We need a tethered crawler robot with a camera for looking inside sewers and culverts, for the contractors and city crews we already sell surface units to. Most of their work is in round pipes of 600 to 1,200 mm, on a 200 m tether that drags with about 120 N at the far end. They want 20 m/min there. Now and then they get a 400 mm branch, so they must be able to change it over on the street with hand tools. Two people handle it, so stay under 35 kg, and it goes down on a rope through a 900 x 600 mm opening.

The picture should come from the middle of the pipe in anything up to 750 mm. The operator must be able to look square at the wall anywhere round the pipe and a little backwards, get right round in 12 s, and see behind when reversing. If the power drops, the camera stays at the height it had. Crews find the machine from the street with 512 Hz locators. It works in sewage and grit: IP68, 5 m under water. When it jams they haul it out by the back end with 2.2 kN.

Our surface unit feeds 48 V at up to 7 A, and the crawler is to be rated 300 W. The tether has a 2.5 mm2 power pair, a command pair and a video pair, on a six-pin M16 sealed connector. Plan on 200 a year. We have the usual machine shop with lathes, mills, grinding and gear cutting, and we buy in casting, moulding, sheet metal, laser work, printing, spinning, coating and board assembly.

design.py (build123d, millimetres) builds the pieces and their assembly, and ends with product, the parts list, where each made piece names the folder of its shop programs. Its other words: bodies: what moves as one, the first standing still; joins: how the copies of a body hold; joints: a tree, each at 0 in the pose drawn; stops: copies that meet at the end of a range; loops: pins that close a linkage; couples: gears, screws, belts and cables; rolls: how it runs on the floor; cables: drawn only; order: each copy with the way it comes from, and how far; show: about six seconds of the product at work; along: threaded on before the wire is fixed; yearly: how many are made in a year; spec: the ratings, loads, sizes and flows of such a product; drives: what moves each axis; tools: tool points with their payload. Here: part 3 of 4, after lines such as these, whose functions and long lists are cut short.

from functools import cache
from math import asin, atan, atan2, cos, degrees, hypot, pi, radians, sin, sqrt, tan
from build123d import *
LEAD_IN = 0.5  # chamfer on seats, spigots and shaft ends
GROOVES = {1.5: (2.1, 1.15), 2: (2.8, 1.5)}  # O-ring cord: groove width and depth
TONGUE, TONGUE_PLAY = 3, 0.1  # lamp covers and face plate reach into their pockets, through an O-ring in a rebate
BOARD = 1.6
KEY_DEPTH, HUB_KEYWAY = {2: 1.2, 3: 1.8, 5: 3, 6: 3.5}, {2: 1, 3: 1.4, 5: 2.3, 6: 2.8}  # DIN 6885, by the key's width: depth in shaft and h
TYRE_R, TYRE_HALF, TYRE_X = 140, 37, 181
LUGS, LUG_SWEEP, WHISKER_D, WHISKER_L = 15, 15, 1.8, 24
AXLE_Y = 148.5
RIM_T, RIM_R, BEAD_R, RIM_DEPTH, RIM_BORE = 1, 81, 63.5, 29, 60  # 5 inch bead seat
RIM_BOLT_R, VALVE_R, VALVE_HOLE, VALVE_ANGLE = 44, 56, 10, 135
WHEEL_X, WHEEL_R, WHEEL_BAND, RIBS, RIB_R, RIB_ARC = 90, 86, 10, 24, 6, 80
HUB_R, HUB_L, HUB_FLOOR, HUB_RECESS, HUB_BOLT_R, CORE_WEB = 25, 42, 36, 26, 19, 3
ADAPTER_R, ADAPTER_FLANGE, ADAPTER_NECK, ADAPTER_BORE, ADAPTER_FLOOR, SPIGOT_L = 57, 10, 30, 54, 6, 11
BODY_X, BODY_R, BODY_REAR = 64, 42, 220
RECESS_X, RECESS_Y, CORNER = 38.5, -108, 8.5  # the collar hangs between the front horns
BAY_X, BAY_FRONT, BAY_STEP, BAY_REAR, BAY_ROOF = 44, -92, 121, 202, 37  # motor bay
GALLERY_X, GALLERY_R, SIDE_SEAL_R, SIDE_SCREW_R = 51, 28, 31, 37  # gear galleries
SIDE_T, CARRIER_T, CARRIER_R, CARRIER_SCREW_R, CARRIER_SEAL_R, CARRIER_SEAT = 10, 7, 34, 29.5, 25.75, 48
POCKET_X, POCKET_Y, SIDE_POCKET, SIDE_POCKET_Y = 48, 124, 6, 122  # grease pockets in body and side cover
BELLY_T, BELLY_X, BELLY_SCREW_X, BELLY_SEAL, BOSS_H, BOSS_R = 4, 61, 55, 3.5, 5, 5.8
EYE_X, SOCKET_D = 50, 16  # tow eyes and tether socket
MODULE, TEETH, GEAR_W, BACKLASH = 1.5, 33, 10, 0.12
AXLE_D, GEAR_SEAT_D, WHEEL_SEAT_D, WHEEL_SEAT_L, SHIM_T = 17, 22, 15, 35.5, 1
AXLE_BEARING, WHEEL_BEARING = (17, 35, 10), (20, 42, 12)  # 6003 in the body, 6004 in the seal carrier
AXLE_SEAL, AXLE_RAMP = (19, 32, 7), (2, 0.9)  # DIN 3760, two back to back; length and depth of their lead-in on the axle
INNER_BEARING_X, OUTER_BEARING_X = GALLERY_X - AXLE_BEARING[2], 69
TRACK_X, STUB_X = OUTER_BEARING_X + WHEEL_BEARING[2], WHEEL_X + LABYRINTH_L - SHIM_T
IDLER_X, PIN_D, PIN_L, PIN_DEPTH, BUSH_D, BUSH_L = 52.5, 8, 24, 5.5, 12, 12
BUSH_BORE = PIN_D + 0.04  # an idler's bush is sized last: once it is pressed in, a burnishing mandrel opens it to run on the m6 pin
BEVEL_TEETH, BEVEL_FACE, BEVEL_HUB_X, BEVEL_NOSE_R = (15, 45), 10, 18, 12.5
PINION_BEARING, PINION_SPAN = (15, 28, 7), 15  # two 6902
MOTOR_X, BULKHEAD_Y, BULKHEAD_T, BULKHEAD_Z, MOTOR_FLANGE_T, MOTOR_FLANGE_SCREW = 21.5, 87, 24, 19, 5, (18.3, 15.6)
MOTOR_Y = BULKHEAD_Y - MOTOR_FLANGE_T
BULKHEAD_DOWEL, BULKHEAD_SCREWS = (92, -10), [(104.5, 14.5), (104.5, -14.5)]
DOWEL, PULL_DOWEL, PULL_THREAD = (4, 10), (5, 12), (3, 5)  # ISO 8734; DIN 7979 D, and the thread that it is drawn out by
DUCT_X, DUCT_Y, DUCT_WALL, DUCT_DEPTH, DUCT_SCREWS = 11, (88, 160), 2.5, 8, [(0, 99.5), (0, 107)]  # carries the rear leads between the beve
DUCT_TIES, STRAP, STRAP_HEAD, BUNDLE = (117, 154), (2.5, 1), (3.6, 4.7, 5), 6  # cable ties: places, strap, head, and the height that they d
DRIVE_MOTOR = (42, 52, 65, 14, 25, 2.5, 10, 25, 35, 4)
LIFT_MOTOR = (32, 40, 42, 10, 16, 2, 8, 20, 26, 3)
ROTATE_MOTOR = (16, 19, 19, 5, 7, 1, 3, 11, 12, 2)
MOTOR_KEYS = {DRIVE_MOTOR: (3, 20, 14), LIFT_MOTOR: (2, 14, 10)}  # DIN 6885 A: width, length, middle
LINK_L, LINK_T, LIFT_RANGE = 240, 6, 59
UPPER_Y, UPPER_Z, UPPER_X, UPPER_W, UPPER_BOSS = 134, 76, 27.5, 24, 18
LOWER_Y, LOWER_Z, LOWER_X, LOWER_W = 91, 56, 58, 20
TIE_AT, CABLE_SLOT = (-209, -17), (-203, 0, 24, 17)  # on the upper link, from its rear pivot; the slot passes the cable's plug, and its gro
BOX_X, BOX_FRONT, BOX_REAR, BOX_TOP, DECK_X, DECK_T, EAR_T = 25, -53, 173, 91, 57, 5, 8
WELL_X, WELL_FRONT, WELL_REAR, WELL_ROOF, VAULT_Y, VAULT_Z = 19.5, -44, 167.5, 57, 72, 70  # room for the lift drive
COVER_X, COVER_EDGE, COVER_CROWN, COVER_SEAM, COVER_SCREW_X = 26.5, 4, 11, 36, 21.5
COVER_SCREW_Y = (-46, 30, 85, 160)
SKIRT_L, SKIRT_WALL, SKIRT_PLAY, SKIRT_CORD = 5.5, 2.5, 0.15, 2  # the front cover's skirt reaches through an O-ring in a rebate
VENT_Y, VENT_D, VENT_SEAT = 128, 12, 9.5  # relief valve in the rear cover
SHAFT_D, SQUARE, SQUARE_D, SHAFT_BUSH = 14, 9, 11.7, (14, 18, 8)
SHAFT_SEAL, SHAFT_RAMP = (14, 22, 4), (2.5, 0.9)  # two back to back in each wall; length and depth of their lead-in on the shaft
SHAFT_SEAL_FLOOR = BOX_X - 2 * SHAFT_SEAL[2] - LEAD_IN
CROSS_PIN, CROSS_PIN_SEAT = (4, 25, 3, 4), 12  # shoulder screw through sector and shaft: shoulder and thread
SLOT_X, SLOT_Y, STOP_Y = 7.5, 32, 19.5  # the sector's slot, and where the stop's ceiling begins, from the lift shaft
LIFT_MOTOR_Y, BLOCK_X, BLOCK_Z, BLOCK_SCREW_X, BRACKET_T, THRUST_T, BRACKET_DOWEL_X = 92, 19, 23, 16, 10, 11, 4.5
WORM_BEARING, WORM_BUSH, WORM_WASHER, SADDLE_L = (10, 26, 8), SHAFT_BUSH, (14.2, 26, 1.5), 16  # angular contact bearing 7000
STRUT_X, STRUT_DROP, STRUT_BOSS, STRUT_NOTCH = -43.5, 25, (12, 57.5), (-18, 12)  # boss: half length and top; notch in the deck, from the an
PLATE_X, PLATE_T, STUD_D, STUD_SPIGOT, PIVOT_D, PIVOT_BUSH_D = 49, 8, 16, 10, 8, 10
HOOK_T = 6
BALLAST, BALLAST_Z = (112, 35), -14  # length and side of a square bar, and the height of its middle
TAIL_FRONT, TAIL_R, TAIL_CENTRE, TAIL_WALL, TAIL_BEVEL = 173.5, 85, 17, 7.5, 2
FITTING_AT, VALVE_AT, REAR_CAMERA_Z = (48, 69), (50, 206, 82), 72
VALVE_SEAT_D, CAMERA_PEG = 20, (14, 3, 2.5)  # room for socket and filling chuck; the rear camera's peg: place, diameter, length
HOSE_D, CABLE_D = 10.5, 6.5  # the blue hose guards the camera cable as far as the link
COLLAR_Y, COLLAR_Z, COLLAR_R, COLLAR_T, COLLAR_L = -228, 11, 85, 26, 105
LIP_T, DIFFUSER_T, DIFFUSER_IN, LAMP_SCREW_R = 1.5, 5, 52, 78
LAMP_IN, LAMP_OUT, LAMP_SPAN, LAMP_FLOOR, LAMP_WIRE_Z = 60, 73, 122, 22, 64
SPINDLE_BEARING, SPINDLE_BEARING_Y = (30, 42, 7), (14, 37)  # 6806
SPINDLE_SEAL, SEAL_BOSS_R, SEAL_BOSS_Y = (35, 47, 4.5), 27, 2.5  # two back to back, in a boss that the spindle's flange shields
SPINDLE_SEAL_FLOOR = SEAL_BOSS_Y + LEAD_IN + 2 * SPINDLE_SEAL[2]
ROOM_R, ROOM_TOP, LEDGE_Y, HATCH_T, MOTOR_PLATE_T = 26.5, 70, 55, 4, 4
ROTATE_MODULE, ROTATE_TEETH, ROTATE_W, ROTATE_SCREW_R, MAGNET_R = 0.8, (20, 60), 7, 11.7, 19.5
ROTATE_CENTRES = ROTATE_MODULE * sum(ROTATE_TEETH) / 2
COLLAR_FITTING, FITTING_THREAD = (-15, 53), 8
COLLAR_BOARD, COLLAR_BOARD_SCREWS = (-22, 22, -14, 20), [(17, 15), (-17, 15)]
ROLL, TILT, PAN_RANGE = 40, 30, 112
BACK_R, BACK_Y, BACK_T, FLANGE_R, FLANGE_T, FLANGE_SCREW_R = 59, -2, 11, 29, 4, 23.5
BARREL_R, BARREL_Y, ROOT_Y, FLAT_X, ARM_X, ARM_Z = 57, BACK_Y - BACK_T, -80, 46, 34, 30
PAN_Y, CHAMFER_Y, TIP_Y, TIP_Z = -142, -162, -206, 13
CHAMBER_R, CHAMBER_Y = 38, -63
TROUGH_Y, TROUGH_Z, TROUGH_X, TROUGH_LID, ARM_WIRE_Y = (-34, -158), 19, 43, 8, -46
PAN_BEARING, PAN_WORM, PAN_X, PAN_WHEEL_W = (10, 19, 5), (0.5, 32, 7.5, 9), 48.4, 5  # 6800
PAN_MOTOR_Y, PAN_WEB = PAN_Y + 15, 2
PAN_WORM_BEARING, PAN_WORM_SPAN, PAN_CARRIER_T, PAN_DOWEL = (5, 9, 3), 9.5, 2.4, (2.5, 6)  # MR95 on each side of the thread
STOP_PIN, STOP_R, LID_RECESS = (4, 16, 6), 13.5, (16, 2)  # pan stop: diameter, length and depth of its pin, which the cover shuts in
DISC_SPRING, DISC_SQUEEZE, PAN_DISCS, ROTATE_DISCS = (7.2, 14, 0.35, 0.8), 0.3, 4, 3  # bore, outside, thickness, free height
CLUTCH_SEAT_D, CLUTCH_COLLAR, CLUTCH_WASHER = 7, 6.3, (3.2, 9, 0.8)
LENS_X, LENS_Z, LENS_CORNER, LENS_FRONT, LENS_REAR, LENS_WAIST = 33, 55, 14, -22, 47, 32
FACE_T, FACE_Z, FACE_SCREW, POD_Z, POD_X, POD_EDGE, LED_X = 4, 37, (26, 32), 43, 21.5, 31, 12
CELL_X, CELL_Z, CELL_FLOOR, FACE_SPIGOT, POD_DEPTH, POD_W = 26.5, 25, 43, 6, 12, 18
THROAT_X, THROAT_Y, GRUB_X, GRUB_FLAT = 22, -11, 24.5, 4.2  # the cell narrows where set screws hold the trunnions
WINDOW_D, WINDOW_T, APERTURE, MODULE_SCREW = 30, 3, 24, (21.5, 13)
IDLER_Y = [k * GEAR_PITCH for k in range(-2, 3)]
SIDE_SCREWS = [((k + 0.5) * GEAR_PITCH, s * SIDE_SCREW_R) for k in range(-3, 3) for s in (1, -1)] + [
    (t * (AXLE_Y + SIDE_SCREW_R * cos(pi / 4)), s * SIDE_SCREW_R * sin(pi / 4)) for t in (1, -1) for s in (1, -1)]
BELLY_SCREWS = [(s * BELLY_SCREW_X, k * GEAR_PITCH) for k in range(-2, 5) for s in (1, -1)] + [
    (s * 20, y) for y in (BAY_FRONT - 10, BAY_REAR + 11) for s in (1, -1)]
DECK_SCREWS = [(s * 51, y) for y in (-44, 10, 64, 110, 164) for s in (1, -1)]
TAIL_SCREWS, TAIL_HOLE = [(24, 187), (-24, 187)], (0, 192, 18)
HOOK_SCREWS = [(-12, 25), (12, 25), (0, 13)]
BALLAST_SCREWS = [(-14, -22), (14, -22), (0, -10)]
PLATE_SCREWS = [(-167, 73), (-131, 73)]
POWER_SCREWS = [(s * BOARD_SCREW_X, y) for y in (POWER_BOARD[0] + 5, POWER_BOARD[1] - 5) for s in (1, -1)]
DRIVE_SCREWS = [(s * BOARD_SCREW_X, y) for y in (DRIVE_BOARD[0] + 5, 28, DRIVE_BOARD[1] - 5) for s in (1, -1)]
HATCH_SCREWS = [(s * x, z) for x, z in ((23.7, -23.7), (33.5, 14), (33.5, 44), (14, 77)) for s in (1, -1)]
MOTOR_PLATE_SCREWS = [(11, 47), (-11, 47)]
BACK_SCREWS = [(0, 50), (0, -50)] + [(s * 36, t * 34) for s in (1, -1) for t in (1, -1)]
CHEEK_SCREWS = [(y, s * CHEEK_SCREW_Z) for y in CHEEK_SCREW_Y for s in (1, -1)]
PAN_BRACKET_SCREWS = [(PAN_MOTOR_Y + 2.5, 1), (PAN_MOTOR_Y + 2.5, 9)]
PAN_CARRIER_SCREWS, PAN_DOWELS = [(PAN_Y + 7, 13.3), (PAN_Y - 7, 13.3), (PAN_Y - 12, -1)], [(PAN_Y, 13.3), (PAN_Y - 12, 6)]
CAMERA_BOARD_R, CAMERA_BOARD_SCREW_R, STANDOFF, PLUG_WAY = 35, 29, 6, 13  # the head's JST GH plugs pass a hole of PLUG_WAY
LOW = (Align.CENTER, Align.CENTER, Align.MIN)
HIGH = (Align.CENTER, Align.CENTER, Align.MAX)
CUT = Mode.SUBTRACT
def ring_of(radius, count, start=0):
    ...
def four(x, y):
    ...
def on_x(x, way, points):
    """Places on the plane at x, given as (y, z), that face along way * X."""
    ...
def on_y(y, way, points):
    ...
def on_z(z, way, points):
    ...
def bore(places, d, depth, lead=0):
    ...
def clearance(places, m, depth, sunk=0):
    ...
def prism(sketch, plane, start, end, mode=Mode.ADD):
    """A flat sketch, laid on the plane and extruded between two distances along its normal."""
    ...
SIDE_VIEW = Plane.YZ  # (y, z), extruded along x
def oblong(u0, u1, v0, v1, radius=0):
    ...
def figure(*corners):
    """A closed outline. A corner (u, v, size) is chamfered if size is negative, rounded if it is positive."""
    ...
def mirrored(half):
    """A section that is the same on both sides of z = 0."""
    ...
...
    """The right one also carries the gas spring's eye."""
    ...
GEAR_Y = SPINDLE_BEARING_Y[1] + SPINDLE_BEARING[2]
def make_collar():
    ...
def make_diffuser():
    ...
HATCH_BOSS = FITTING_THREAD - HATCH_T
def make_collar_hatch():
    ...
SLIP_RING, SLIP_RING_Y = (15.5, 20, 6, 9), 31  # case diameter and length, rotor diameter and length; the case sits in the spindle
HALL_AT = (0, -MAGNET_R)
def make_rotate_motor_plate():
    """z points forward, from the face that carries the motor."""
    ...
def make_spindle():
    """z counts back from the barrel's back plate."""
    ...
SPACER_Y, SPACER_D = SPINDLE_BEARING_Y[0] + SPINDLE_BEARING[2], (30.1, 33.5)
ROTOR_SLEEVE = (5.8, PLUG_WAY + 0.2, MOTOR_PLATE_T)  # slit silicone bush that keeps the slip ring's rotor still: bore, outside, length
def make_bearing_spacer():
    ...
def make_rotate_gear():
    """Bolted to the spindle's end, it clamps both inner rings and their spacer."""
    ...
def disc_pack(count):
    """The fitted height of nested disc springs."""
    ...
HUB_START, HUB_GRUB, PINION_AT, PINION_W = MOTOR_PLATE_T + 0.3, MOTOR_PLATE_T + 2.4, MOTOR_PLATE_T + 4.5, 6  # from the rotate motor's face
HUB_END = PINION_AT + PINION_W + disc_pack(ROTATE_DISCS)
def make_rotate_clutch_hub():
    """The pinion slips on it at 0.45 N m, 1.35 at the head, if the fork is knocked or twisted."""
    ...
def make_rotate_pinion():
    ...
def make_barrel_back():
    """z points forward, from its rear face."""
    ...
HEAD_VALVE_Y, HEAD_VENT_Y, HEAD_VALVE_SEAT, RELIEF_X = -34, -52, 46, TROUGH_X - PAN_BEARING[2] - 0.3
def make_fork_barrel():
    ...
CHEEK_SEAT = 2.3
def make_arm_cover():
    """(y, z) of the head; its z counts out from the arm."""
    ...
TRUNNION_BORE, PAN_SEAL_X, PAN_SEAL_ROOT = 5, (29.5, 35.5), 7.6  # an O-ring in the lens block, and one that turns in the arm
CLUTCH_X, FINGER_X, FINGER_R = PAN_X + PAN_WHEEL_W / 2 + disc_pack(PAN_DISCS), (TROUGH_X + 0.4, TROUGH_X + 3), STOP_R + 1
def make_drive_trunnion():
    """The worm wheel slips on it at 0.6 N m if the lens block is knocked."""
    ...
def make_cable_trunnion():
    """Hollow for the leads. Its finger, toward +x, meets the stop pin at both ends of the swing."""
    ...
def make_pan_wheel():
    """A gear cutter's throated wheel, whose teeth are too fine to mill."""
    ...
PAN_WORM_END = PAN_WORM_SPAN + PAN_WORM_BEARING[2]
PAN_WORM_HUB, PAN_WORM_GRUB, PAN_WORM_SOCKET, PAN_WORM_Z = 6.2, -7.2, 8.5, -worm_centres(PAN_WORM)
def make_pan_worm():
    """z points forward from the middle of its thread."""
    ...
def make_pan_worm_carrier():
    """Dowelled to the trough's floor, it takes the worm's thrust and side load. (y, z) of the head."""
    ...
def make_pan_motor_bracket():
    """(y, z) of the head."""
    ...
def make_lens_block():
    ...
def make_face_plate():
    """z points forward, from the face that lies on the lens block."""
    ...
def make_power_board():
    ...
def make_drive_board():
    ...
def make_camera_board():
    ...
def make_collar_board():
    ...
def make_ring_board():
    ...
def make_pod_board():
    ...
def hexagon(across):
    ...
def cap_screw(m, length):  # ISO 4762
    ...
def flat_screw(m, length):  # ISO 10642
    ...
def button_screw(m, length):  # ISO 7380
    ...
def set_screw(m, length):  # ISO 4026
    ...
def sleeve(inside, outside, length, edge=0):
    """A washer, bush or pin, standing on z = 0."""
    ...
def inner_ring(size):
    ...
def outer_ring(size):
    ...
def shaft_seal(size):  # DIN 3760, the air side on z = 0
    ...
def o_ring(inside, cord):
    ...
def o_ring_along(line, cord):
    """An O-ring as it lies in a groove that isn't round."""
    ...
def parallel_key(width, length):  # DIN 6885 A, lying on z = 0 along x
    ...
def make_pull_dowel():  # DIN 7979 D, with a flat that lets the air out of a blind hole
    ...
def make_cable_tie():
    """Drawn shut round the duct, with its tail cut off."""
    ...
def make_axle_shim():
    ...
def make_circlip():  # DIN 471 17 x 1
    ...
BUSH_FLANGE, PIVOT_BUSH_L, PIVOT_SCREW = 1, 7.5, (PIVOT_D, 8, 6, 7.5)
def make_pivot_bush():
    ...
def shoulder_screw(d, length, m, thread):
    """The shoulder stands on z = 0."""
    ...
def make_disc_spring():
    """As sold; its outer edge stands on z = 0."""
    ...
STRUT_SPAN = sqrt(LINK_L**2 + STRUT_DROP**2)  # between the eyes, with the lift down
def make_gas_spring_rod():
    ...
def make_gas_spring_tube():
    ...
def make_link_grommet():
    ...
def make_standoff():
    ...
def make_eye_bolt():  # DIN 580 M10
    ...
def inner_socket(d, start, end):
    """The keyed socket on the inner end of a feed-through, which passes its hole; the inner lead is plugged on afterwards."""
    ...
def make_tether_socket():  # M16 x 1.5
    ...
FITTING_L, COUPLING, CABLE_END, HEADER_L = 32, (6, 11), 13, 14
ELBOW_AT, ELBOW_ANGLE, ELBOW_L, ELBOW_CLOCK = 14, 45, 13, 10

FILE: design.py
def make_cable_connector():  # M12 x 1.5 into the wall, M12 x 1 for the plug
    with BuildPart() as fitting:
        turned((0, -FITTING_THREAD), (6, -FITTING_THREAD, -0.8), (6, 0), (7.5, 0), (7.5, 5), (6, 5), (6, COUPLING[1], -0.5), (0, COUPLING[1]))
        prism(hexagon(17), Plane.XY, 0.8, 5)
        inner_socket(10, -FITTING_THREAD, -HEADER_L)
    return fitting.part


def coupling_nut():
    prism(hexagon(16), Plane.XY, *COUPLING)
    turned((0, COUPLING[1]), (6.6, COUPLING[1]), (6.6, CABLE_END), (0, CABLE_END))
    bore(on_z(COUPLING[0], -1, [(0, 0)]), 12, COUPLING[1] - COUPLING[0])


def make_cable_plug():
    """Straight, with a socket for the hose."""
    with BuildPart() as plug:
        coupling_nut()
        turned((HOSE_D / 2 + 0.05, CABLE_END), (6.6, CABLE_END), (6.6, FITTING_L, -0.6), (HOSE_D / 2 + 0.05, FITTING_L))
    return plug.part


ELBOW = Pos(0, 0, ELBOW_AT) * Rot(0, ELBOW_ANGLE, 0)


def make_angled_plug():
    """Aims the cable at the middle of the arc that the link's slot swings through."""
    with BuildPart() as plug:
        with Locations(ELBOW):
            Sphere(6)
            Cylinder(5.5, ELBOW_L, align=LOW)
        coupling_nut()
        bore([ELBOW * Pos(0, 0, ELBOW_L)], CABLE_D + 0.1, 6)
    return plug.part


def make_lock_nut():  # M12 x 1.5
    with BuildPart() as nut:
        prism(hexagon(15) - disc(6), Plane.XY, 0, 3)
    return nut.part


def make_relief_valve():  # M6 x 0.75
    with BuildPart() as valve:
        turned((0, -4.5), (3, -4.5, -0.4), (3, 0), (VENT_D / 2, 0), (VENT_D / 2, 2, 1), (0, 2))
        prism(hexagon(3), Plane.XY, 0.3, 2, CUT)
    return valve.part


CAP_L, CAP_GRIP, STEM_D, FILL_VALVE_L = 12, 8, 8, 13  # 8V1 valve thread


def make_fill_valve():
    with BuildPart() as valve:
        turned((0, -5.5), (3, -5.5, -0.5), (3, 0), (STEM_D / 2, 0), (STEM_D / 2, FILL_VALVE_L, -0.5), (0, FILL_VALVE_L))
        prism(hexagon(9), Plane.XY, 0, 4)
    return valve.part


def make_valve_cap():
    with BuildPart() as cap:
        turned((STEM_D / 2, -CAP_GRIP), (5.2, -CAP_GRIP), (5, CAP_L - CAP_GRIP, -1), (0, CAP_L - CAP_GRIP), (0, 0), (STEM_D / 2, 0))
        with Locations(*ring_of(5.5, 12)):
            Cylinder(0.6, CAP_L + CAP_GRIP, mode=CUT)
    return cap.part


def make_rear_camera():  # M12 x 1.5
    with BuildPart() as camera:
        prism(oblong(-20, 20, -13, 13, 5), Plane.XY, 0, 22)
        turned((0, -12), (6, -12, -0.8), (6, 0), (0, 0))
        inner_socket(8, -12, -17)
        with Locations((CAMERA_PEG[0], 0)):
            Cylinder(CAMERA_PEG[1] / 2, CAMERA_PEG[2], align=HIGH)
        bore(on_z(22, 1, [(0, 0)]), 12, 1.5, 1)
        bore(on_z(22, 1, [(13, 0), (-13, 0)]), 6, 1)
    return camera.part


def pad(x, y, z, edge):
    """A potted or bagged thing that is stuck down on z = 0."""
    with BuildPart() as thing:
        Box(x, y, z, align=LOW)
        fillet(thing.edges().filter_by_position(Axis.Z, 1, z), edge)
    return thing.part


def shaft_flat(d):
    """From a D shaft's axis to its flat."""
    return d / 2 - 0.5


def key_floor(motor):
    """From a keyed shaft's axis to the floor of its keyway."""
    return motor[6] / 2 - KEY_DEPTH[MOTOR_KEYS[motor][0]]


@cache
def gearmotor(motor):
    """The gearbox's face lies on z = 0."""
    d, gearbox, can, encoder, boss, boss_high, shaft, _, _, m = motor
    with BuildPart() as case:
        turned((0, -gearbox - can - encoder), (0.45 * d, -gearbox - can - encoder, -0.5), (0.45 * d, -gearbox - can), (d / 2 - 0.2, -gearbox - can, -0.3), (d / 2 - 0.2, -gearbox),
               (d / 2, -gearbox), (d / 2, 0, -0.3), (boss / 2, 0), (boss / 2, boss_high, -0.2), (0, boss_high))
        bore(on_z(boss_high, 1, [(0, 0)]), shaft + 0.06, boss_high + shaft)
        bore(on_z(0, 1, motor_screws(motor)), m, 2.5 * m)
    return case.part


@cache
def gearmotor_shaft(motor):
    """Its flat or keyway faces +x."""
    boss_high, d, length = motor[5:8]
    with BuildPart() as shaft:
        turned((0, -d), (d / 2, -d), (d / 2, length, -0.3), (0, length))
        if motor in MOTOR_KEYS:
            shaft_keyway(*MOTOR_KEYS[motor], key_floor(motor))
        else:
            prism(oblong(shaft_flat(d), d, -d, d), Plane.XY, boss_high + 2, length, CUT)
    return shaft.part


N20_L, N20_SCREW = 32, 4.5


def make_pan_motor():  # N20 with encoder
    with BuildPart() as motor:
        prism(oblong(-6, 6, -5, 5), Plane.XY, -9, 0)
        prism(disc(6) & oblong(-6, 6, -5, 5), Plane.XY, -24, -9)
        prism(oblong(-6, 6, -5, 5), Plane.XY, -27, -26)
        turned((0, -N20_L), (3.8, -N20_L), (3.8, -29), (2, -29), (2, 0.8), (0, 0.8))
        bore(on_z(0.8, 1, [(0, 0)]), 3.06, 5.3)
        bore(on_z(0, 1, [(N20_SCREW, 0), (-N20_SCREW, 0)]), 1.6, 2)
    return motor.part


def make_pan_motor_shaft():
    with BuildPart() as shaft:
        turned((0, -4.5), (1.5, -4.5), (1.5, 10, -0.2), (0, 10))
        prism(oblong(-3, 3, shaft_flat(3), 3), Plane.XY, 1, 10, CUT)
    return shaft.part


def bevel_gear(teeth, mate):
    """Straight bevel teeth on their root cone, one toward +x. The apex is the origin and the gear lies at +z."""
    r, far = MODULE * teeth / 2, MODULE * mate / 2
    cone = sqrt(r * r + far * far)
    virtual, small = teeth * cone / far, 1 - BEVEL_FACE / cone
    back = lambda rise, across=0: Vector(r + rise * far / cone, across, far - rise * r / cone)
    rises = (-1.5 * MODULE, -0.8 * MODULE, 0, 0.5 * MODULE, 0.95 * MODULE)
    flank = [(rise, (at := MODULE * virtual / 2 + rise) * sin(half_tooth(MODULE, virtual, at, BACKLASH))) for rise in rises]
    heel = [back(*p) for p in flank] + [back(rise, -across) for rise, across in flank[::-1]]
    tooth = Solid.make_loft([Wire.make_polygon([p * k for p in heel]) for k in (1, small)], ruled=True)
    root = back(-1.25 * MODULE)
    with BuildPart() as gear:
        turned((0, root.Z * small), (root.X * small, root.Z * small), (root.X, root.Z), (root.X - 1, root.Z + 2.5), (0, root.Z + 2.5))
        with PolarLocations(0, teeth):
            add(tooth)
    return gear.part


PINION_SHOULDER = AXLE_Y - BULKHEAD_Y - BULKHEAD_T


def make_bevel_wheel():
    with BuildPart() as wheel:
        add(bevel_gear(*BEVEL_TEETH[::-1]))
        turned((0, BEVEL_HUB_X - MOTOR_X), (14, BEVEL_HUB_X - MOTOR_X, -LEAD_IN), (14, RECESS_X - MOTOR_X), (BEVEL_NOSE_R, RECESS_X - MOTOR_X), (BEVEL_NOSE_R, INNER_BEARING_X - MOTOR_X), (0, INNER_BEARING_X - MOTOR_X))
        Cylinder(AXLE_D / 2 + 0.01, 2 * BODY_X, mode=CUT)
        keyway(AXLE_D, 5, BODY_X)
    return wheel.part

def make_bevel_pinion():
    """Its shank runs in two spaced bearings, which take the teeth's load."""
    face, key = AXLE_Y - MOTOR_Y, MOTOR_KEYS[DRIVE_MOTOR][0]
    shank, end, floor = (PINION_BEARING[0] + 0.012) / 2, face - DRIVE_MOTOR[5] - 0.5, face - DRIVE_MOTOR[7] - 0.5
    with BuildPart() as pinion:
        add(bevel_gear(*BEVEL_TEETH))
        turned((0, PINION_SHOULDER - 2), (9, PINION_SHOULDER - 2), (9, PINION_SHOULDER), (shank, PINION_SHOULDER), (shank, end, -LEAD_IN), (0, end))
        bore(on_z(end, 1, [(0, 0)]), DRIVE_MOTOR[6] + 0.02, end - floor)
        prism(oblong(0, DRIVE_MOTOR[6] / 2 + HUB_KEYWAY[key], -key / 2, key / 2), Plane.XY, floor, end, CUT)
    return pinion.part


def make_slip_ring():
    """Its case, standing on z = 0. It is not gas tight, and lets the head's nitrogen into the collar."""
    d, length, rotor, _ = SLIP_RING
    with BuildPart() as case:
        turned((0, 0), (d / 2, 0, -0.3), (d / 2, length, -0.5), (rotor / 2 + 0.03, length), (rotor / 2 + 0.03, 2), (0, 2))
    return case.part


MODULE_FLANGE, MODULE_L = 2, 56


def make_camera_module():
    """The flange's face lies on z = 0, the zoom block behind it."""
    with BuildPart() as module:
        prism(oblong(-25, 25, -17, 17, 2), Plane.XY, -MODULE_FLANGE, 0)
        prism(oblong(-18, 18, -19, 19, 2), Plane.XY, -MODULE_L, -MODULE_FLANGE)
        turned((0, 0), (12.5, 0), (11, -1.5), (9.5, -1.5), (8, -3.5), (6.5, -3.5), (5.5, -5), (0, -3.8), mode=CUT)
        clearance(on_z(0, 1, four(*MODULE_SCREW)), 2, MODULE_FLANGE)
    return module.part


def make_lamp_lens():
    high = POD_DEPTH - TONGUE - BOARD - 0.1
    with BuildPart() as lens:
        turned((3, 0), (4.2, 0), (7.5, high - 1.2), (7.5, high), (3, high), (3, high - 1), (0, high - 1), (0, 3), (3, 3))
    return lens.part


BEAD_Z, VALVE_L = 13, 38
TYRE_INSIDE = [(70, BEAD_Z), (76, 19), (90, 27), (104, 30), (114, 27), (122, 17), (125, 0)]
TYRE_WALL = [(BEAD_R, 21), (68, 24.9), (81.5, 28.5), (83, 31), (95, 35, 20), (99, 35), (99.3, 35.8), (100.7, 35.8), (101, 35), (110, 35), (112, 36), (114, 34.5)]
CARCASS_R, LUG_FOOT, LUG_KNEE = 131, 113, 122
DIMPLE = (-1, 130, 5, 5)  # in each lug's shoulder: angle, radius, diameter, depth below the tyre's side
WHISKERS = [(-2, 118, 38), (1.5, 124, 55)]  # on each lug: angle, radius, and lean from the wheel's plane
LUG_PLAN = [(23, 0), (16, -6), (-10, 15), (-24, 29), (-27, TYRE_HALF), (-9, TYRE_HALF), (-9, 29), (0, 20)]  # along the tread, across it


def make_tyre():  # 3.00-5
    with BuildPart() as lug:
        Sphere(TYRE_R, rotation=(0, 0, 180))
        prism(figure((LUG_KNEE, TYRE_HALF), (TYRE_R + 2, TYRE_HALF - 8), (TYRE_R + 2, TYRE_HALF)), Plane.XZ.rotated((0, 0, -LUG_SWEEP / 2)), -TYRE_R, TYRE_R, CUT)
        Cylinder(LUG_FOOT, 2 * TYRE_R, rotation=(0, 0, 180), mode=CUT)
        prism(figure(*LUG_PLAN), SIDE_VIEW, 0, TYRE_R + 1, Mode.INTERSECT)
        bore([Rot(0, 0, DIMPLE[0] - LUG_SWEEP / 2) * Pos(DIMPLE[1], 0, TYRE_HALF)], *DIMPLE[2:])
        for turn, r, splay in WHISKERS:  # left by the mould's vents, these lean outward
            with Locations(Rot(0, 0, turn - LUG_SWEEP / 2) * Pos(r, 0, TYRE_HALF - 3) * Rot(0, 90 - splay, 0)):
                Cylinder(WHISKER_D / 2, WHISKER_L + 2, align=LOW)
    with BuildPart() as tyre:
        with BuildSketch(Plane.XZ):
            add(figure(*mirrored(TYRE_WALL)))
            with BuildLine():
                (r, z), bulge = TYRE_WALL[-1], (CARCASS_R - 4, 21)
                Spline((r, z), bulge, (CARCASS_R, 0), (bulge[0], -bulge[1]), (r, -z))
                Line((r, z), (r, -z))
            make_face()
        revolve(axis=Axis.Z)
        with PolarLocations(0, LUGS, LUG_SWEEP / 2):
            add([lug.part, mirror(lug.part, Plane.XY, mode=Mode.PRIVATE).rotate(Axis.Z, 180 / LUGS)])
        with Locations(*[(x, y, 0) for x, y in ring_of(104, 8)]):
            Cylinder(WHISKER_D / 2, 2 * (TYRE_HALF + WHISKER_L - 4))
        turned(*mirrored([(BEAD_R - 1, BEAD_Z), *TYRE_INSIDE]), mode=CUT)
    return tyre.part


def make_inner_tube():
    outline = figure(*mirrored([(VALVE_R + 2, 3), (BEAD_R + 0.1, 9.5), (BEAD_R + 0.1, BEAD_Z), *TYRE_INSIDE]))
    with BuildPart() as tube:
        with BuildSketch(Plane.XZ):
            add(outline)
            offset(amount=-1, kind=Kind.INTERSECTION, mode=CUT)
        revolve(axis=Axis.Z)
        with Locations((VALVE_R, 0)):
            Cylinder(4.6, 8, align=LOW)  # the valve's foot
    return tube.part


# ---------------------------------------------------------------- places

CHASSIS = Pos(0, 0, TYRE_R)
COLLAR = CHASSIS * Pos(0, COLLAR_Y, COLLAR_Z)
HEAD = COLLAR * Rot(0, ROLL, 0)
LENS = HEAD * Pos(0, PAN_Y, 0) * Rot(-TILT, 0, 0)
SIDES = (1, -1)  # left, right
ORIGIN = [(0, 0)]


def within(frame, places):
    return [frame * place for place in places]


def up(frames, z, points=ORIGIN):
    """Places at a height along the z of each frame."""
    return [frame * Pos(x, y, z) for frame in frames for x, y in points]


def down(frames, z, points=ORIGIN):
    return [frame * place for frame in frames for place in on_z(z, -1, points)]


def outward(x, points, frame=CHASSIS):
    """Places on both sides that face out, given as (y, z)."""
    return [frame * place for s in SIDES for place in on_x(s * x, s, points)]


def sideways(xs, at=(0, 0)):
    """Places for plates that are drawn in the chassis's (y, z)."""
    return [CHASSIS * on_x(x, 1, [at])[0] for x in xs]


def facing(frame, at, z, x):
    return frame * Plane(at, x_dir=x, z_dir=z).location


# Wheels: left front, left rear, right front, right rear. Each is turned by whole teeth of its gear.
WHEEL_SIDES, WHEEL_YS = (1, 1, -1, -1), (-AXLE_Y, AXLE_Y) * 2
WHEEL_TURNS = [k * 360 / TEETH for k in (2, -1, 0, 0)]
TYRE_TURNS = (15, 8, 4, 8)
STATIONS = outward(0, [(-AXLE_Y, 0), (AXLE_Y, 0)])
AXLES = [station * Rot(0, 0, s * turn) for station, s, turn in zip(STATIONS, WHEEL_SIDES, WHEEL_TURNS)]
REAR_AXLES = AXLES[1::2]
VALVES = [axle_frame * Pos(0, 0, TYRE_X) * Rot(0, 0, VALVE_ANGLE) for axle_frame in AXLES]
TYRES = [sideways([s * TYRE_X], (y, 0))[0] * Rot(0, 0, turn) for s, y, turn in zip(WHEEL_SIDES, WHEEL_YS, TYRE_TURNS)]
IDLERS = outward(0, [(y, 0) for y in IDLER_Y])
CARRIERS = up(STATIONS, CARRIER_X)
SIDE_COVERS = [facing(CHASSIS, (s * BODY_X, 0, 0), (s, 0, 0), (0, s, 0)) for s in SIDES]
BEVEL_RATIO = BEVEL_TEETH[1] // BEVEL_TEETH[0]
DRIVE_MOTORS = within(CHASSIS, on_y(MOTOR_Y, 1, [(s * MOTOR_X, 0) for s in SIDES]))
DRIVE_SHAFTS = [motor * Rot(0, 0, s * BEVEL_RATIO * turn + 90 * (1 - s)) for motor, s, turn in zip(DRIVE_MOTORS, SIDES, WHEEL_TURNS[1::2])]
PINIONS = [shaft * Pos(0, 0, AXLE_Y - MOTOR_Y) * Rot(180, 0, 0) for shaft in DRIVE_SHAFTS]
BELLY, DUCT = CHASSIS * Pos(0, 0, -BODY_R), CHASSIS * Pos(0, 0, -BULKHEAD_Z)


def key_places(name, frames):
    _, _, middle, floor = axle_keys(True)[name]
    return [facing(frame, (floor, 0, middle), (1, 0, 0), (0, 0, 1)) for frame in frames]


def motor_key(motor, shaft):
    width, length, middle = MOTOR_KEYS[motor]
    return facing(shaft, (key_floor(motor), 0, middle), (1, 0, 0), (0, 0, 1)) * parallel_key(width, length)


def seal_pair(middle, size):
    """Two seals back to back, the inner one first: it holds the gas in, and the outer one the water out."""
    return [middle * flip * shaft_seal(size) for flip in (Rot(180, 0, 0), Rot(0, 0, 0))]


# Lift
LIFT_AXIS = sideways([0], (UPPER_Y, UPPER_Z))[0]
LIFT_BRACKET = facing(CHASSIS, (0, LIFT_MOTOR_Y, WORM_Z), (0, 1, 0), (-1, 0, 0))
THRUST_BLOCK = facing(CHASSIS, (0, WELL_REAR, WORM_Z), (0, -1, 0), (1, 0, 0))
WORM = facing(CHASSIS, (0, WORM_START, WORM_Z), (0, 1, 0), (0, 0, 1))
LIFT_MOTOR_SHAFT = WORM * Pos(0, 0, LIFT_MOTOR_Y - WORM_START)
TIE = (UPPER_Y + TIE_AT[0], UPPER_Z + TIE_AT[1])
LOWER_PIVOTS = [(LOWER_Y, LOWER_Z), LOWER_FRONT]
COVER = CHASSIS * Pos(0, 0, BOX_TOP)
STRUT_WAY = Vector(0, -LINK_L, STRUT_DROP) / STRUT_SPAN
STRUT = facing(CHASSIS, (STRUT_X, *ANCHOR), STRUT_WAY, (1, 0, 0))
STUDS, SLOT = outward(PLATE_X, [UPPER_FRONT]), (UPPER_X + LINK_T / 2, UPPER_Y + CABLE_SLOT[0], UPPER_Z)
FITTINGS = [CHASSIS * on_y(TAIL_FRONT, -1, [FITTING_AT])[0], COLLAR * on_y(COLLAR_L + HATCH_T, 1, [COLLAR_FITTING])[0]]
ANGLED_PLUG = FITTINGS[1] * Rot(0, 0, ELBOW_CLOCK)
FILL_VALVES = [CHASSIS * Pos(*VALVE_AT), HEAD * on_z(-HEAD_VALVE_SEAT, -1, [(0, HEAD_VALVE_Y)])[0]]
RELIEF_VALVES = [COVER * Pos(0, VENT_Y, VENT_SEAT), HEAD * on_z(-HEAD_VALVE_SEAT, -1, [(0, HEAD_VENT_Y)])[0]]


def forward(frame, y, at=(0, 0)):
    return frame * on_y(y, -1, [at])[0]


def backward(frame, y, at=(0, 0)):
    return frame * on_y(y, 1, [at])[0]


# Collar and head
MOTOR_PLATE = forward(COLLAR, LEDGE_Y + MOTOR_PLATE_T)
ROTATE_RATIO = ROTATE_TEETH[1] // ROTATE_TEETH[0]
ROTATE_SHAFT = MOTOR_PLATE * Pos(0, ROTATE_CENTRES) * Rot(0, 0, ROTATE_RATIO * ROLL - 180 / ROTATE_TEETH[0])
ROTATE_GEAR, SPINDLE, BACK = backward(HEAD, GEAR_Y), backward(HEAD, BACK_Y), forward(HEAD, BACK_Y)
SPINDLE_BEARINGS = [backward(COLLAR, y) for y in SPINDLE_BEARING_Y]
HATCH, DIFFUSER = forward(COLLAR, COLLAR_L), forward(COLLAR, DIFFUSER_T)
ARMS, TRUNNIONS = outward(FLAT_X, ORIGIN, HEAD), outward(0, ORIGIN, LENS)
PAN_BRACKET = HEAD * on_x(TROUGH_X, 1, ORIGIN)[0]
PAN_MOTOR = facing(HEAD, (PAN_X, PAN_MOTOR_Y, PAN_WORM_Z), (0, -1, 0), (0, 0, 1))
PAN_WORM_AT = PAN_MOTOR * Pos(0, 0, PAN_MOTOR_Y - PAN_Y)
CLUTCHES = [(TRUNNIONS[0] * Pos(0, 0, CLUTCH_X), PAN_DISCS), (ROTATE_SHAFT * Pos(0, 0, HUB_END), ROTATE_DISCS)]
FACE = forward(LENS, LENS_FRONT)
PODS = [FACE, FACE * Rot(0, 0, 180)]
POD_BOARDS = up(PODS, -POD_DEPTH, [(0, POD_Z)])
CAMERA_BOARD_SCREWS = ring_of(CAMERA_BOARD_SCREW_R, 4)
SUNK = {cord: depth / 2 for cord, (_, depth) in GROOVES.items()}  # an O-ring's middle below its face
IN_REBATE, ON_TONGUE = -GROOVES[1.5][0] / 2, TONGUE_PLAY - SUNK[1.5]  # and where it lies in a rebate
ON_SKIRT = SUNK[SKIRT_CORD] - SKIRT_PLAY

if __name__ == "__main__":
    m3x6, m3x12, m4x12, flat_m4x10 = cap_screw(3, 6), cap_screw(3, 12), cap_screw(4, 12), flat_screw(4, 10)
    tyre, tube, valve_cap, bevel_wheel, bevel_pinion = make_tyre(), make_inner_tube(), make_valve_cap(), make_bevel_wheel(), make_bevel_pinion()
    circlip, eye_bolt, pivot_bush = make_circlip(), make_eye_bolt(), make_pivot_bush()
    connector, fill_valve, standoff, lamp_lens, desiccant = make_cable_connector(), make_fill_valve(), make_standoff(), make_lamp_lens(), pad(40, 30, 6, 2.5)
    side_o_ring, arm_o_ring, pod_o_ring = o_ring_along(side_seal_line(), 2), o_ring_along(trough(2.2), 1.5), o_ring_along(pod(ON_TONGUE), 1.5)
    pinion_bearings = [place * Pos(0, 0, PINION_SHOULDER + z) for place in PINIONS for z in (0, PINION_SPAN)]
    pan_worm_bearings = [PAN_WORM_AT * Pos(0, 0, z) for z in (-PAN_WORM_END, PAN_WORM_SPAN)]
    disc_spring, pull_dowel, cable_tie, relief_valve = make_disc_spring(), make_pull_dowel(), make_cable_tie(), make_relief_valve()
    assembly = Compound(children=[
        CHASSIS * make_body(),  # Body-1
        *[place * make_side_cover() for place in SIDE_COVERS],  # Side cover
        *[place * side_o_ring for place in up(SIDE_COVERS, -SUNK[2])],  # Side O-ring
        *[place * m4x12 for place in up(SIDE_COVERS, SIDE_T - 4.5, SIDE_SCREWS)],  # Side screw
        *[place * make_seal_carrier() for place in CARRIERS],  # Seal carrier
        *[place * o_ring(50, 1.5) for place in up(CARRIERS, SUNK[1.5])],  # Carrier O-ring
        *[seal for place in up(CARRIERS, SEAL_FLOOR + AXLE_SEAL[2]) for seal in seal_pair(place, AXLE_SEAL)],  # Axle seal
        *[place * cap_screw(3, 10) for place in up(CARRIERS, CARRIER_T - 3, ring_of(CARRIER_SCREW_R, 4, 45))],  # Carrier screw
        *[place * make_lowering_hook() for place in sideways([BODY_X + SIDE_T, -BODY_X - SIDE_T - HOOK_T])],  # Lowering hook
        *[place * sleeve(5.3, 10, 1) for place in up(SIDE_COVERS, SIDE_T + HOOK_T, HOOK_SCREWS)],  # Hook washer
        *[place * button_screw(5, 12) for place in up(SIDE_COVERS, SIDE_T + HOOK_T + 1, HOOK_SCREWS)],  # Hook screw
        *[place * make_ballast_bar() for place in up(SIDE_COVERS, SIDE_T)],  # Ballast bar
        *[place * cap_screw(5, 35) for place in up(SIDE_COVERS, SIDE_T + BALLAST[1] - 5.5, BALLAST_SCREWS)],  # Ballast screw
        BELLY * make_belly_plate(),  # Belly plate-1
        BELLY * Pos(0, 0, SUNK[2]) * o_ring_along(belly_seal_line(), 2),  # Belly O-ring-1
        *[place * flat_m4x10 for place in down([BELLY], -BELLY_T, BELLY_SCREWS)],  # Belly screw
        BELLY * Pos(0, 0, BOSS_H) * make_power_board(),  # Power board-1
        BELLY * Pos(0, 0, BOSS_H) * make_drive_board(),  # Drive board-1
        *[place * m3x6 for place in up([BELLY], BOSS_H + BOARD, POWER_SCREWS + DRIVE_SCREWS)],  # Board screw
        *[place * desiccant for place in (BELLY * Pos(0, AXLE_Y, 0), backward(HEAD, CHAMBER_Y))],  # Desiccant
        backward(CHASSIS, BODY_REAR) * make_tether_socket(),  # Tether socket-1
        *[backward(CHASSIS, BODY_REAR, (s * EYE_X, 0)) * Rot(0, 0, 90) * eye_bolt for s in SIDES],  # Tow eye
        # Wheel drives
        backward(CHASSIS, BULKHEAD_Y) * make_bulkhead(),  # Bulkhead-1
        *[place * flat_m4x10 for place in outward(POCKET_X, BULKHEAD_SCREWS)],  # Bulkhead screw
        *[place * pull_dowel for place in outward(POCKET_X - PULL_DOWEL[1], [BULKHEAD_DOWEL])],  # Bulkhead dowel
        DUCT * make_cable_duct(),  # Cable duct-1
        *[place * flat_screw(3, 8) for place in down([DUCT], -DUCT_WALL, DUCT_SCREWS)],  # Duct screw
        *[DUCT * Pos(0, y) * cable_tie for y in DUCT_TIES],  # Cable tie
        *[place * make_motor_flange() for place in DRIVE_MOTORS],  # Motor flange
        *[place * m3x12 for place in down(DRIVE_MOTORS, 0, four(*MOTOR_FLANGE_SCREW))],  # Flange screw
        *[place * gearmotor(DRIVE_MOTOR) for place in DRIVE_MOTORS],  # Drive motor
        *[place * gearmotor_shaft(DRIVE_MOTOR) for place in DRIVE_SHAFTS],  # Drive motor shaft
        *[place * flat_screw(4, 12) for place in up(DRIVE_MOTORS, MOTOR_FLANGE_T, motor_screws(DRIVE_MOTOR))],  # Drive motor screw
        *[place * bevel_pinion for place in PINIONS],  # Bevel pinion
        *[motor_key(DRIVE_MOTOR, place) for place in DRIVE_SHAFTS],  # Pinion key
        *[place * inner_ring(PINION_BEARING) for place in pinion_bearings],  # Pinion bearing inner ring
        *[place * outer_ring(PINION_BEARING) for place in pinion_bearings],  # Pinion bearing outer ring
        *[place * make_pinion_spacer() for place in up(PINIONS, PINION_SHOULDER + PINION_BEARING[2])],  # Pinion spacer
        *[place * bevel_wheel for place in up(REAR_AXLES, MOTOR_X)],  # Bevel wheel
        *[place * parallel_key(*AXLE_KEYS["bevel"][:2]) for place in key_places("bevel", REAR_AXLES)],  # Bevel key
        *[place * circlip for place in up(REAR_AXLES, BEVEL_HUB_X - 1)],  # Circlip
        *[place * make_front_axle() for place in AXLES[0::2]],  # Front axle
        *[place * make_rear_axle() for place in REAR_AXLES],  # Rear axle
        *[place * inner_ring(AXLE_BEARING) for place in up(AXLES, INNER_BEARING_X)],  # Axle bearing inner ring
        *[place * outer_ring(AXLE_BEARING) for place in up(AXLES, INNER_BEARING_X)],  # Axle bearing outer ring
        *[place * inner_ring(WHEEL_BEARING) for place in up(AXLES, OUTER_BEARING_X)],  # Wheel bearing inner ring
        *[place * outer_ring(WHEEL_BEARING) for place in up(AXLES, OUTER_BEARING_X)],  # Wheel bearing outer ring
        *[place * make_axle_gear() for place in up(AXLES, GALLERY_X)],  # Axle gear
        *[place * parallel_key(*AXLE_KEYS["gear"][:2]) for place in key_places("gear", AXLES)],  # Gear key
        *[place * make_idler() for place in up(IDLERS, IDLER_X)],  # Idler
        *[place * sleeve(BUSH_BORE, BUSH_D, BUSH_L, 0.3) for place in up(IDLERS, IDLER_X + (GEAR_W - BUSH_L) / 2)],  # Idler bush
        *[place * sleeve(0, PIN_D, PIN_L, 0.6) for place in up(IDLERS, GALLERY_X - PIN_DEPTH)],  # Idler pin
        # Wheels
        *[place * make_axle_shim() for place in up(AXLES, STUB_X)],  # Axle shim
        *[place * parallel_key(*AXLE_KEYS["wheel"][:2]) for place in key_places("wheel", AXLES)],  # Wheel key
        *[place * make_wheel_core() for place in up(AXLES, WHEEL_X)],  # Wheel core
        *[place * make_wheel_tread() for place in up(AXLES, WHEEL_X)],  # Wheel tread
        *[place * sleeve(6.6, 22, 2) for place in up(AXLES, WHEEL_X + HUB_FLOOR)],  # Axle washer
        *[place * cap_screw(6, 16) for place in up(AXLES, WHEEL_X + HUB_FLOOR + 2)],  # Axle screw
        *[place * make_hub_adapter() for place in up(AXLES, WHEEL_X + HUB_L)],  # Hub adapter
        *[place * cap_screw(6, 20) for place in up(AXLES, WHEEL_X + HUB_L + ADAPTER_FLOOR, ring_of(HUB_BOLT_R, 4, 45))],  # Adapter screw
        *[valve * flip * Rot(0, 0, -VALVE_ANGLE) * make_rim_half() for valve in VALVES for flip in (Rot(180, 0, 0), Rot(0, 0, 0))],  # Rim half
        *[place * sleeve(8.4, 16, 1.6) for place in up(AXLES, TYRE_X + RIM_T, ring_of(RIM_BOLT_R, 4))],  # Rim washer
        *[place * cap_screw(8, 14) for place in up(AXLES, TYRE_X + RIM_T + 1.6, ring_of(RIM_BOLT_R, 4))],  # Rim screw
        *[place * tyre for place in TYRES],  # Tyre
        *[place * tube for place in VALVES],  # Inner tube
        *[place * sleeve(0, STEM_D, VALVE_L - 8, 0.4) for place in up(VALVES, 8, [(VALVE_R, 0)])],  # Valve stem
        # Rear housing
        CHASSIS * make_rear_housing(),  # Rear housing-1
        CHASSIS * Pos(0, 0, BODY_R + SUNK[2]) * o_ring_along(tail_room(3.5), 2),  # Rear O-ring-1
        *[place * cap_screw(5, 16) for place in down([CHASSIS], BAY_ROOF, TAIL_SCREWS)],  # Rear housing screw
        backward(CHASSIS, BODY_REAR, (0, REAR_CAMERA_Z)) * make_rear_camera(),  # Rear camera-1
        forward(CHASSIS, BODY_REAR - TAIL_WALL, (0, REAR_CAMERA_Z)) * make_lock_nut(),  # Rear camera nut-1
        *[place * connector for place in FITTINGS],  # Cable connector
        FITTINGS[0] * make_cable_plug(),  # Cable plug-1
        ANGLED_PLUG * make_angled_plug(),  # Angled plug-1
        *[place * fill_valve for place in FILL_VALVES],  # Fill valve
        *[place * valve_cap for place in up(VALVES, VALVE_L, [(VALVE_R, 0)]) + up(FILL_VALVES, FILL_VALVE_L)],  # Valve cap
        # Lift
        CHASSIS * make_lift_housing(),  # Lift housing-1
        CHASSIS * Pos(0, 0, BODY_R - SUNK[2]) * o_ring_along(well(2.8), 2),  # Deck O-ring-1
        *[place * m4x12 for place in up([CHASSIS], BODY_R + DECK_T, DECK_SCREWS)],  # Deck screw
        CHASSIS * Pos(*SONDE_AT, SONDE_FLOOR) * pad(20, 60, 20, 4),  # Sonde-1
        COVER * Pos(0, 0, -GROOVES[SKIRT_CORD][0] / 2) * o_ring_along(cover_rooms(ON_SKIRT)[0], SKIRT_CORD),  # Front cover O-ring-1
        COVER * Pos(0, 0, -SUNK[1.5]) * o_ring_along(cover_rooms(2.2)[1], 1.5),  # Rear cover O-ring-1
        COVER * make_front_cover(),  # Front cover-1
        COVER * make_rear_cover(),  # Rear cover-1
        *[place * relief_valve for place in RELIEF_VALVES],  # Relief valve
        *[place * cap_screw(3, 10) for place in up([COVER], COVER_EDGE, [(s * COVER_SCREW_X, y) for y in COVER_SCREW_Y for s in SIDES])],  # Cover screw
        LIFT_AXIS * make_lift_shaft(),  # Lift shaft-1
        *[place * sleeve(SHAFT_BUSH[0] + 0.02, *SHAFT_BUSH[1:], 0.3) for place in outward(SLOT_X, [(UPPER_Y, UPPER_Z)])],  # Shaft bush
        *[seal for place in outward(SHAFT_SEAL_FLOOR + SHAFT_SEAL[2], [(UPPER_Y, UPPER_Z)]) for seal in seal_pair(place, SHAFT_SEAL)],  # Shaft seal
        LIFT_AXIS * make_worm_sector(),  # Worm sector-1
        CHASSIS * Pos(0, UPPER_Y, UPPER_Z + CROSS_PIN_SEAT - CROSS_PIN[1]) * shoulder_screw(*CROSS_PIN),  # Sector screw-1
        LIFT_BRACKET * Pos(0, 0, BRACKET_T) * sleeve(*WORM_WASHER),  # Worm washer-1
        LIFT_BRACKET * Pos(0, 0, BRACKET_T - WORM_BUSH[2]) * sleeve(WORM_BUSH[0] + 0.02, *WORM_BUSH[1:], 0.3),  # Worm bush-1
        *[place * sleeve(0, *DOWEL, 0.4) for place in up([CHASSIS], WELL_ROOF - DOWEL[1] / 2, BRACKET_DOWELS)],  # Bracket dowel
        WORM * make_lift_worm(),  # Lift worm-1
        motor_key(LIFT_MOTOR, LIFT_MOTOR_SHAFT),  # Lift worm key-1
        WORM * Pos(0, 0, WORM_SHOULDER) * inner_ring(WORM_BEARING),  # Worm bearing inner ring-1
        WORM * Pos(0, 0, WORM_SHOULDER) * outer_ring(WORM_BEARING),  # Worm bearing outer ring-1
        THRUST_BLOCK * make_thrust_block(),  # Thrust block-1
        LIFT_BRACKET * make_lift_motor_bracket(),  # Lift motor bracket-1
        *[place * cap_screw(3, 40) for place in down([CHASSIS], BLOCK_Z, [(s * BLOCK_SCREW_X, y) for y in (BRACKET_SCREW_Y, THRUST_SCREW_Y) for s in SIDES])],  # Block screw
        LIFT_BRACKET * gearmotor(LIFT_MOTOR),  # Lift motor-1
        LIFT_MOTOR_SHAFT * gearmotor_shaft(LIFT_MOTOR),  # Lift motor shaft-1
        *[place * flat_screw(3, 16) for place in up([LIFT_BRACKET], BRACKET_T, motor_screws(LIFT_MOTOR))],  # Lift motor screw
        *[place * make_upper_link() for place in sideways([s * (UPPER_X + LINK_T / 2) for s in SIDES], (UPPER_Y, UPPER_Z))],  # Upper link
        *[place * make_link_cap() for place in outward(UPPER_X + LINK_T, [(UPPER_Y, UPPER_Z)])],  # Link cap
        *[place * flat_screw(5, 12) for place in outward(UPPER_X + LINK_T + CAP_T, [(UPPER_Y, UPPER_Z)])],  # Link cap screw
        sideways([0], TIE)[0] * make_tie_rod(),  # Tie rod-1

        sideways(SLOT[:1], SLOT[1:])[0] * make_link_grommet(),  # Link grommet-1
        *[place * m4x12 for place in outward(UPPER_X + LINK_T, [TIE])],  # Tie rod screw
        *[place * pivot_bush for place in down(outward(UPPER_X + LINK_T, [UPPER_FRONT]), BUSH_FLANGE)],  # Upper bush
        *[place * make_lower_link() for place in sideways([s * (LOWER_X + LINK_T / 2) for s in SIDES], LOWER_PIVOTS[0])],  # Lower link
        *[place * pivot_bush for place in outward(DECK_X, LOWER_PIVOTS)],  # Lower bush
        *[place * shoulder_screw(*PIVOT_SCREW) for place in outward(DECK_X, LOWER_PIVOTS)],  # Pivot screw
        *[place * make_pivot_plate() for place in sideways([s * (PLATE_X + PLATE_T / 2) for s in SIDES])],  # Pivot plate
        *[place * button_screw(5, 16) for place in outward(PLATE_X + PLATE_T, PLATE_SCREWS)],  # Plate screw
        STUDS[0] * make_pivot_stud(),  # Pivot stud-1
        STUDS[1] * make_strut_stud(),  # Strut stud-1
        STUDS[1] * Pos(0, 0, STUD_SHOULDER) * sleeve(*STRUT_SPACER),  # Strut spacer-1
        STRUT * make_gas_spring_rod(),  # Gas spring rod-1
        STRUT * Pos(0, 0, STRUT_SPAN) * Rot(180, 0, 0) * make_gas_spring_tube(),  # Gas spring tube-1
        CHASSIS * on_x(ANCHOR_X, -1, [ANCHOR])[0] * shoulder_screw(*PIVOT_SCREW),  # Anchor screw-1
        *[place * sleeve(5.3, 15, 1) for place in outward(PLATE_X + PLATE_T, [UPPER_FRONT])],  # Stud washer
        *[place * button_screw(5, 10) for place in outward(PLATE_X + PLATE_T + 1, [UPPER_FRONT])],  # Stud screw
        # Collar
        COLLAR * make_collar(),  # Collar-1
        forward(COLLAR, LAMP_FLOOR) * make_ring_board(),  # Ring board-1
        DIFFUSER * Pos(0, 0, IN_REBATE) * o_ring_along(lamp_arc(ON_TONGUE), 1.5),  # Diffuser O-ring-1
        DIFFUSER * make_diffuser(),  # Diffuser-1
        *[place * button_screw(3, 8) for place in up([DIFFUSER], DIFFUSER_T / 2, lamp_screws())],  # Diffuser screw
        *seal_pair(forward(COLLAR, SPINDLE_SEAL_FLOOR - SPINDLE_SEAL[2]), SPINDLE_SEAL),  # Spindle seal
        *[place * inner_ring(SPINDLE_BEARING) for place in SPINDLE_BEARINGS],  # Spindle bearing inner ring
        *[place * outer_ring(SPINDLE_BEARING) for place in SPINDLE_BEARINGS],  # Spindle bearing outer ring
        MOTOR_PLATE * make_rotate_motor_plate(),  # Rotate motor plate-1
        *[place * m4x12 for place in down([MOTOR_PLATE], 0, MOTOR_PLATE_SCREWS)],  # Motor plate screw
        MOTOR_PLATE * Pos(0, ROTATE_CENTRES) * gearmotor(ROTATE_MOTOR),  # Rotate motor-1
        ROTATE_SHAFT * gearmotor_shaft(ROTATE_MOTOR),  # Rotate motor shaft-1
        *[place * flat_screw(2, 6) for place in up([MOTOR_PLATE * Pos(0, ROTATE_CENTRES)], MOTOR_PLATE_T, motor_screws(ROTATE_MOTOR))],  # Rotate motor screw
        ROTATE_SHAFT * make_rotate_clutch_hub(),  # Rotate clutch hub-1
        ROTATE_SHAFT * on_x(shaft_flat(ROTATE_MOTOR[6]) + 5, 1, [(0, HUB_GRUB)])[0] * set_screw(2.5, 5),  # Rotate pinion screw-1
        ROTATE_SHAFT * Pos(0, 0, PINION_AT) * make_rotate_pinion(),  # Rotate pinion-1
        backward(HEAD, SLIP_RING_Y) * make_slip_ring(),  # Slip ring stator-1
        backward(COLLAR, SLIP_RING_Y + 2) * sleeve(0, SLIP_RING[2], SLIP_RING[1] + SLIP_RING[3] - 2, 0.3),  # Slip ring rotor-1
        MOTOR_PLATE * sleeve(*ROTOR_SLEEVE),  # Rotor sleeve-1
        MOTOR_PLATE * Pos(*HALL_AT, MOTOR_PLATE_T - 12) * sleeve(0, 4, 12, 0.3),  # Home sensor-1
        HATCH * make_collar_hatch(),  # Collar hatch-1
        HATCH * Pos(0, 0, HATCH_BOSS) * make_collar_board(),  # Collar board-1
        *[place * m3x6 for place in up([HATCH], HATCH_BOSS + BOARD, COLLAR_BOARD_SCREWS)],  # Collar board screw
        HATCH * Pos(0, 0, SUNK[1.5]) * o_ring_along(collar_room(3), 1.5),  # Hatch O-ring-1
        *[place * button_screw(3, 10) for place in down([HATCH], -HATCH_T, HATCH_SCREWS)],  # Hatch screw
        # Head
        SPINDLE * make_spindle(),  # Spindle-1
        backward(HEAD, SPACER_Y) * make_bearing_spacer(),  # Bearing spacer-1
        ROTATE_GEAR * make_rotate_gear(),  # Rotate gear-1
        *[place * flat_screw(3, 12) for place in up([ROTATE_GEAR], ROTATE_W + 1, ring_of(ROTATE_SCREW_R, 4, 45))],  # Rotate gear screw
        ROTATE_GEAR * Pos(0, MAGNET_R, ROTATE_W - 1) * sleeve(0, 3, 2, 0.15),  # Home magnet-1
        BACK * make_barrel_back(),  # Barrel back-1
        BACK * Pos(0, 0, SUNK[1.5]) * o_ring(26.5, 1.5),  # Spindle O-ring-1
        *[place * flat_m4x10 for place in up([SPINDLE], FLANGE_T, ring_of(FLANGE_SCREW_R, 4, 45))],  # Spindle screw
        BACK * Pos(0, 0, BACK_T - SUNK[1.5]) * o_ring(81.5, 1.5),  # Barrel O-ring-1
        *[place * m4x12 for place in down([BACK], 5.5, BACK_SCREWS)],  # Barrel screw
        *[place * standoff for place in up([BACK], BACK_T, CAMERA_BOARD_SCREWS)],  # Standoff
        BACK * Pos(0, 0, BACK_T + STANDOFF) * make_camera_board(),  # Camera board-1
        *[place * cap_screw(3, 5) for place in up([BACK], BACK_T + STANDOFF + BOARD, CAMERA_BOARD_SCREWS)],  # Camera board screw
        HEAD * make_fork_barrel(),  # Fork barrel-1
        *[place * make_arm_cover() for place in ARMS],  # Arm cover
        *[place * arm_o_ring for place in up(ARMS, -SUNK[1.5])],  # Arm O-ring
        *[place * cap_screw(3, 8) for place in up(ARMS, CHEEK_SEAT, CHEEK_SCREWS)],  # Arm screw
        *[place * inner_ring(PAN_BEARING) for place in up(TRUNNIONS, TROUGH_X - PAN_BEARING[2])],  # Pan bearing inner ring
        *[place * outer_ring(PAN_BEARING) for place in up(TRUNNIONS, TROUGH_X - PAN_BEARING[2])],  # Pan bearing outer ring
        TRUNNIONS[0] * make_drive_trunnion(),  # Drive trunnion-1
        TRUNNIONS[1] * make_cable_trunnion(),  # Cable trunnion-1
        HEAD * on_x(STOP_PIN[2] - TROUGH_X, -1, [(PAN_Y - STOP_R, 0)])[0] * sleeve(0, *STOP_PIN[:2], 0.4),  # Stop pin-1
        *[frame * Pos(0, 0, x) * o_ring(7.5, 1.5) for frame in TRUNNIONS for x in PAN_SEAL_X],  # Trunnion O-ring
        *[forward(LENS, -GRUB_FLAT - 5, (s * GRUB_X, 0)) * set_screw(3, 5) for s in SIDES],  # Trunnion screw
        facing(HEAD, (PAN_X, PAN_Y, 0), (1, 0, 0), (0, 0, -1)) * make_pan_wheel(),  # Pan wheel-1
        *[end * Pos(0, 0, k * DISC_SPRING[2] - disc_pack(count)) * disc_spring for end, count in CLUTCHES for k in range(count)],  # Clutch spring
        *[end * sleeve(*CLUTCH_WASHER) for end, _ in CLUTCHES],  # Clutch washer
        *[end * Pos(0, 0, CLUTCH_WASHER[2]) * button_screw(3, 5) for end, _ in CLUTCHES],  # Clutch screw
        PAN_BRACKET * make_pan_worm_carrier(),  # Pan worm carrier-1
        *[place * cap_screw(2.5, 8) for place in up([PAN_BRACKET], PAN_CARRIER_T, PAN_CARRIER_SCREWS)],  # Pan carrier screw
        *[place * sleeve(0, *PAN_DOWEL, 0.2) for place in up([PAN_BRACKET], PAN_CARRIER_T - PAN_DOWEL[1], PAN_DOWELS)],  # Pan dowel
        *[place * inner_ring(PAN_WORM_BEARING) for place in pan_worm_bearings],  # Pan worm bearing inner ring
        *[place * outer_ring(PAN_WORM_BEARING) for place in pan_worm_bearings],  # Pan worm bearing outer ring
        PAN_BRACKET * make_pan_motor_bracket(),  # Pan motor bracket-1
        *[place * cap_screw(2.5, 8) for place in up([PAN_BRACKET], 4, PAN_BRACKET_SCREWS)],  # Pan bracket screw
        PAN_MOTOR * make_pan_motor(),  # Pan motor-1
        PAN_MOTOR * make_pan_motor_shaft(),  # Pan motor shaft-1
        *[place * flat_screw(1.6, 3.5) for place in up([PAN_MOTOR], PAN_WEB, [(s * N20_SCREW, 0) for s in SIDES])],  # Pan motor screw
        PAN_WORM_AT * make_pan_worm(),  # Pan worm-1
        PAN_WORM_AT * on_y(shaft_flat(3) + 2, 1, [(0, PAN_WORM_GRUB)])[0] * set_screw(2, 2),  # Pan worm screw-1
        # Lens block
        LENS * make_lens_block(),  # Lens block-1
        FACE * Pos(0, 0, IN_REBATE) * o_ring_along(cell(ON_TONGUE), 1.5),  # Face O-ring-1
        FACE * make_face_plate(),  # Face plate-1
        *[place * flat_screw(3, 10) for place in up([FACE], FACE_T, four(*FACE_SCREW))],  # Face screw
        FACE * Pos(0, 0, -FACE_SPIGOT) * sleeve(0, WINDOW_D, WINDOW_T, 0.2),  # Window-1
        FACE * Pos(0, 0, WINDOW_T + SUNK[1.5] - FACE_SPIGOT) * o_ring(26.5, 1.5),  # Window O-ring-1
        FACE * Pos(0, 0, -FACE_SPIGOT) * make_camera_module(),  # Camera module-1
        *[place * cap_screw(2, 6) for place in down([FACE], -FACE_SPIGOT - MODULE_FLANGE, four(*MODULE_SCREW))],  # Module screw
        *[place * make_pod_board() for place in POD_BOARDS],  # Pod board
        *[place * lamp_lens for place in up(POD_BOARDS, BOARD, [(s * LED_X, 0) for s in SIDES])],  # Lamp lens
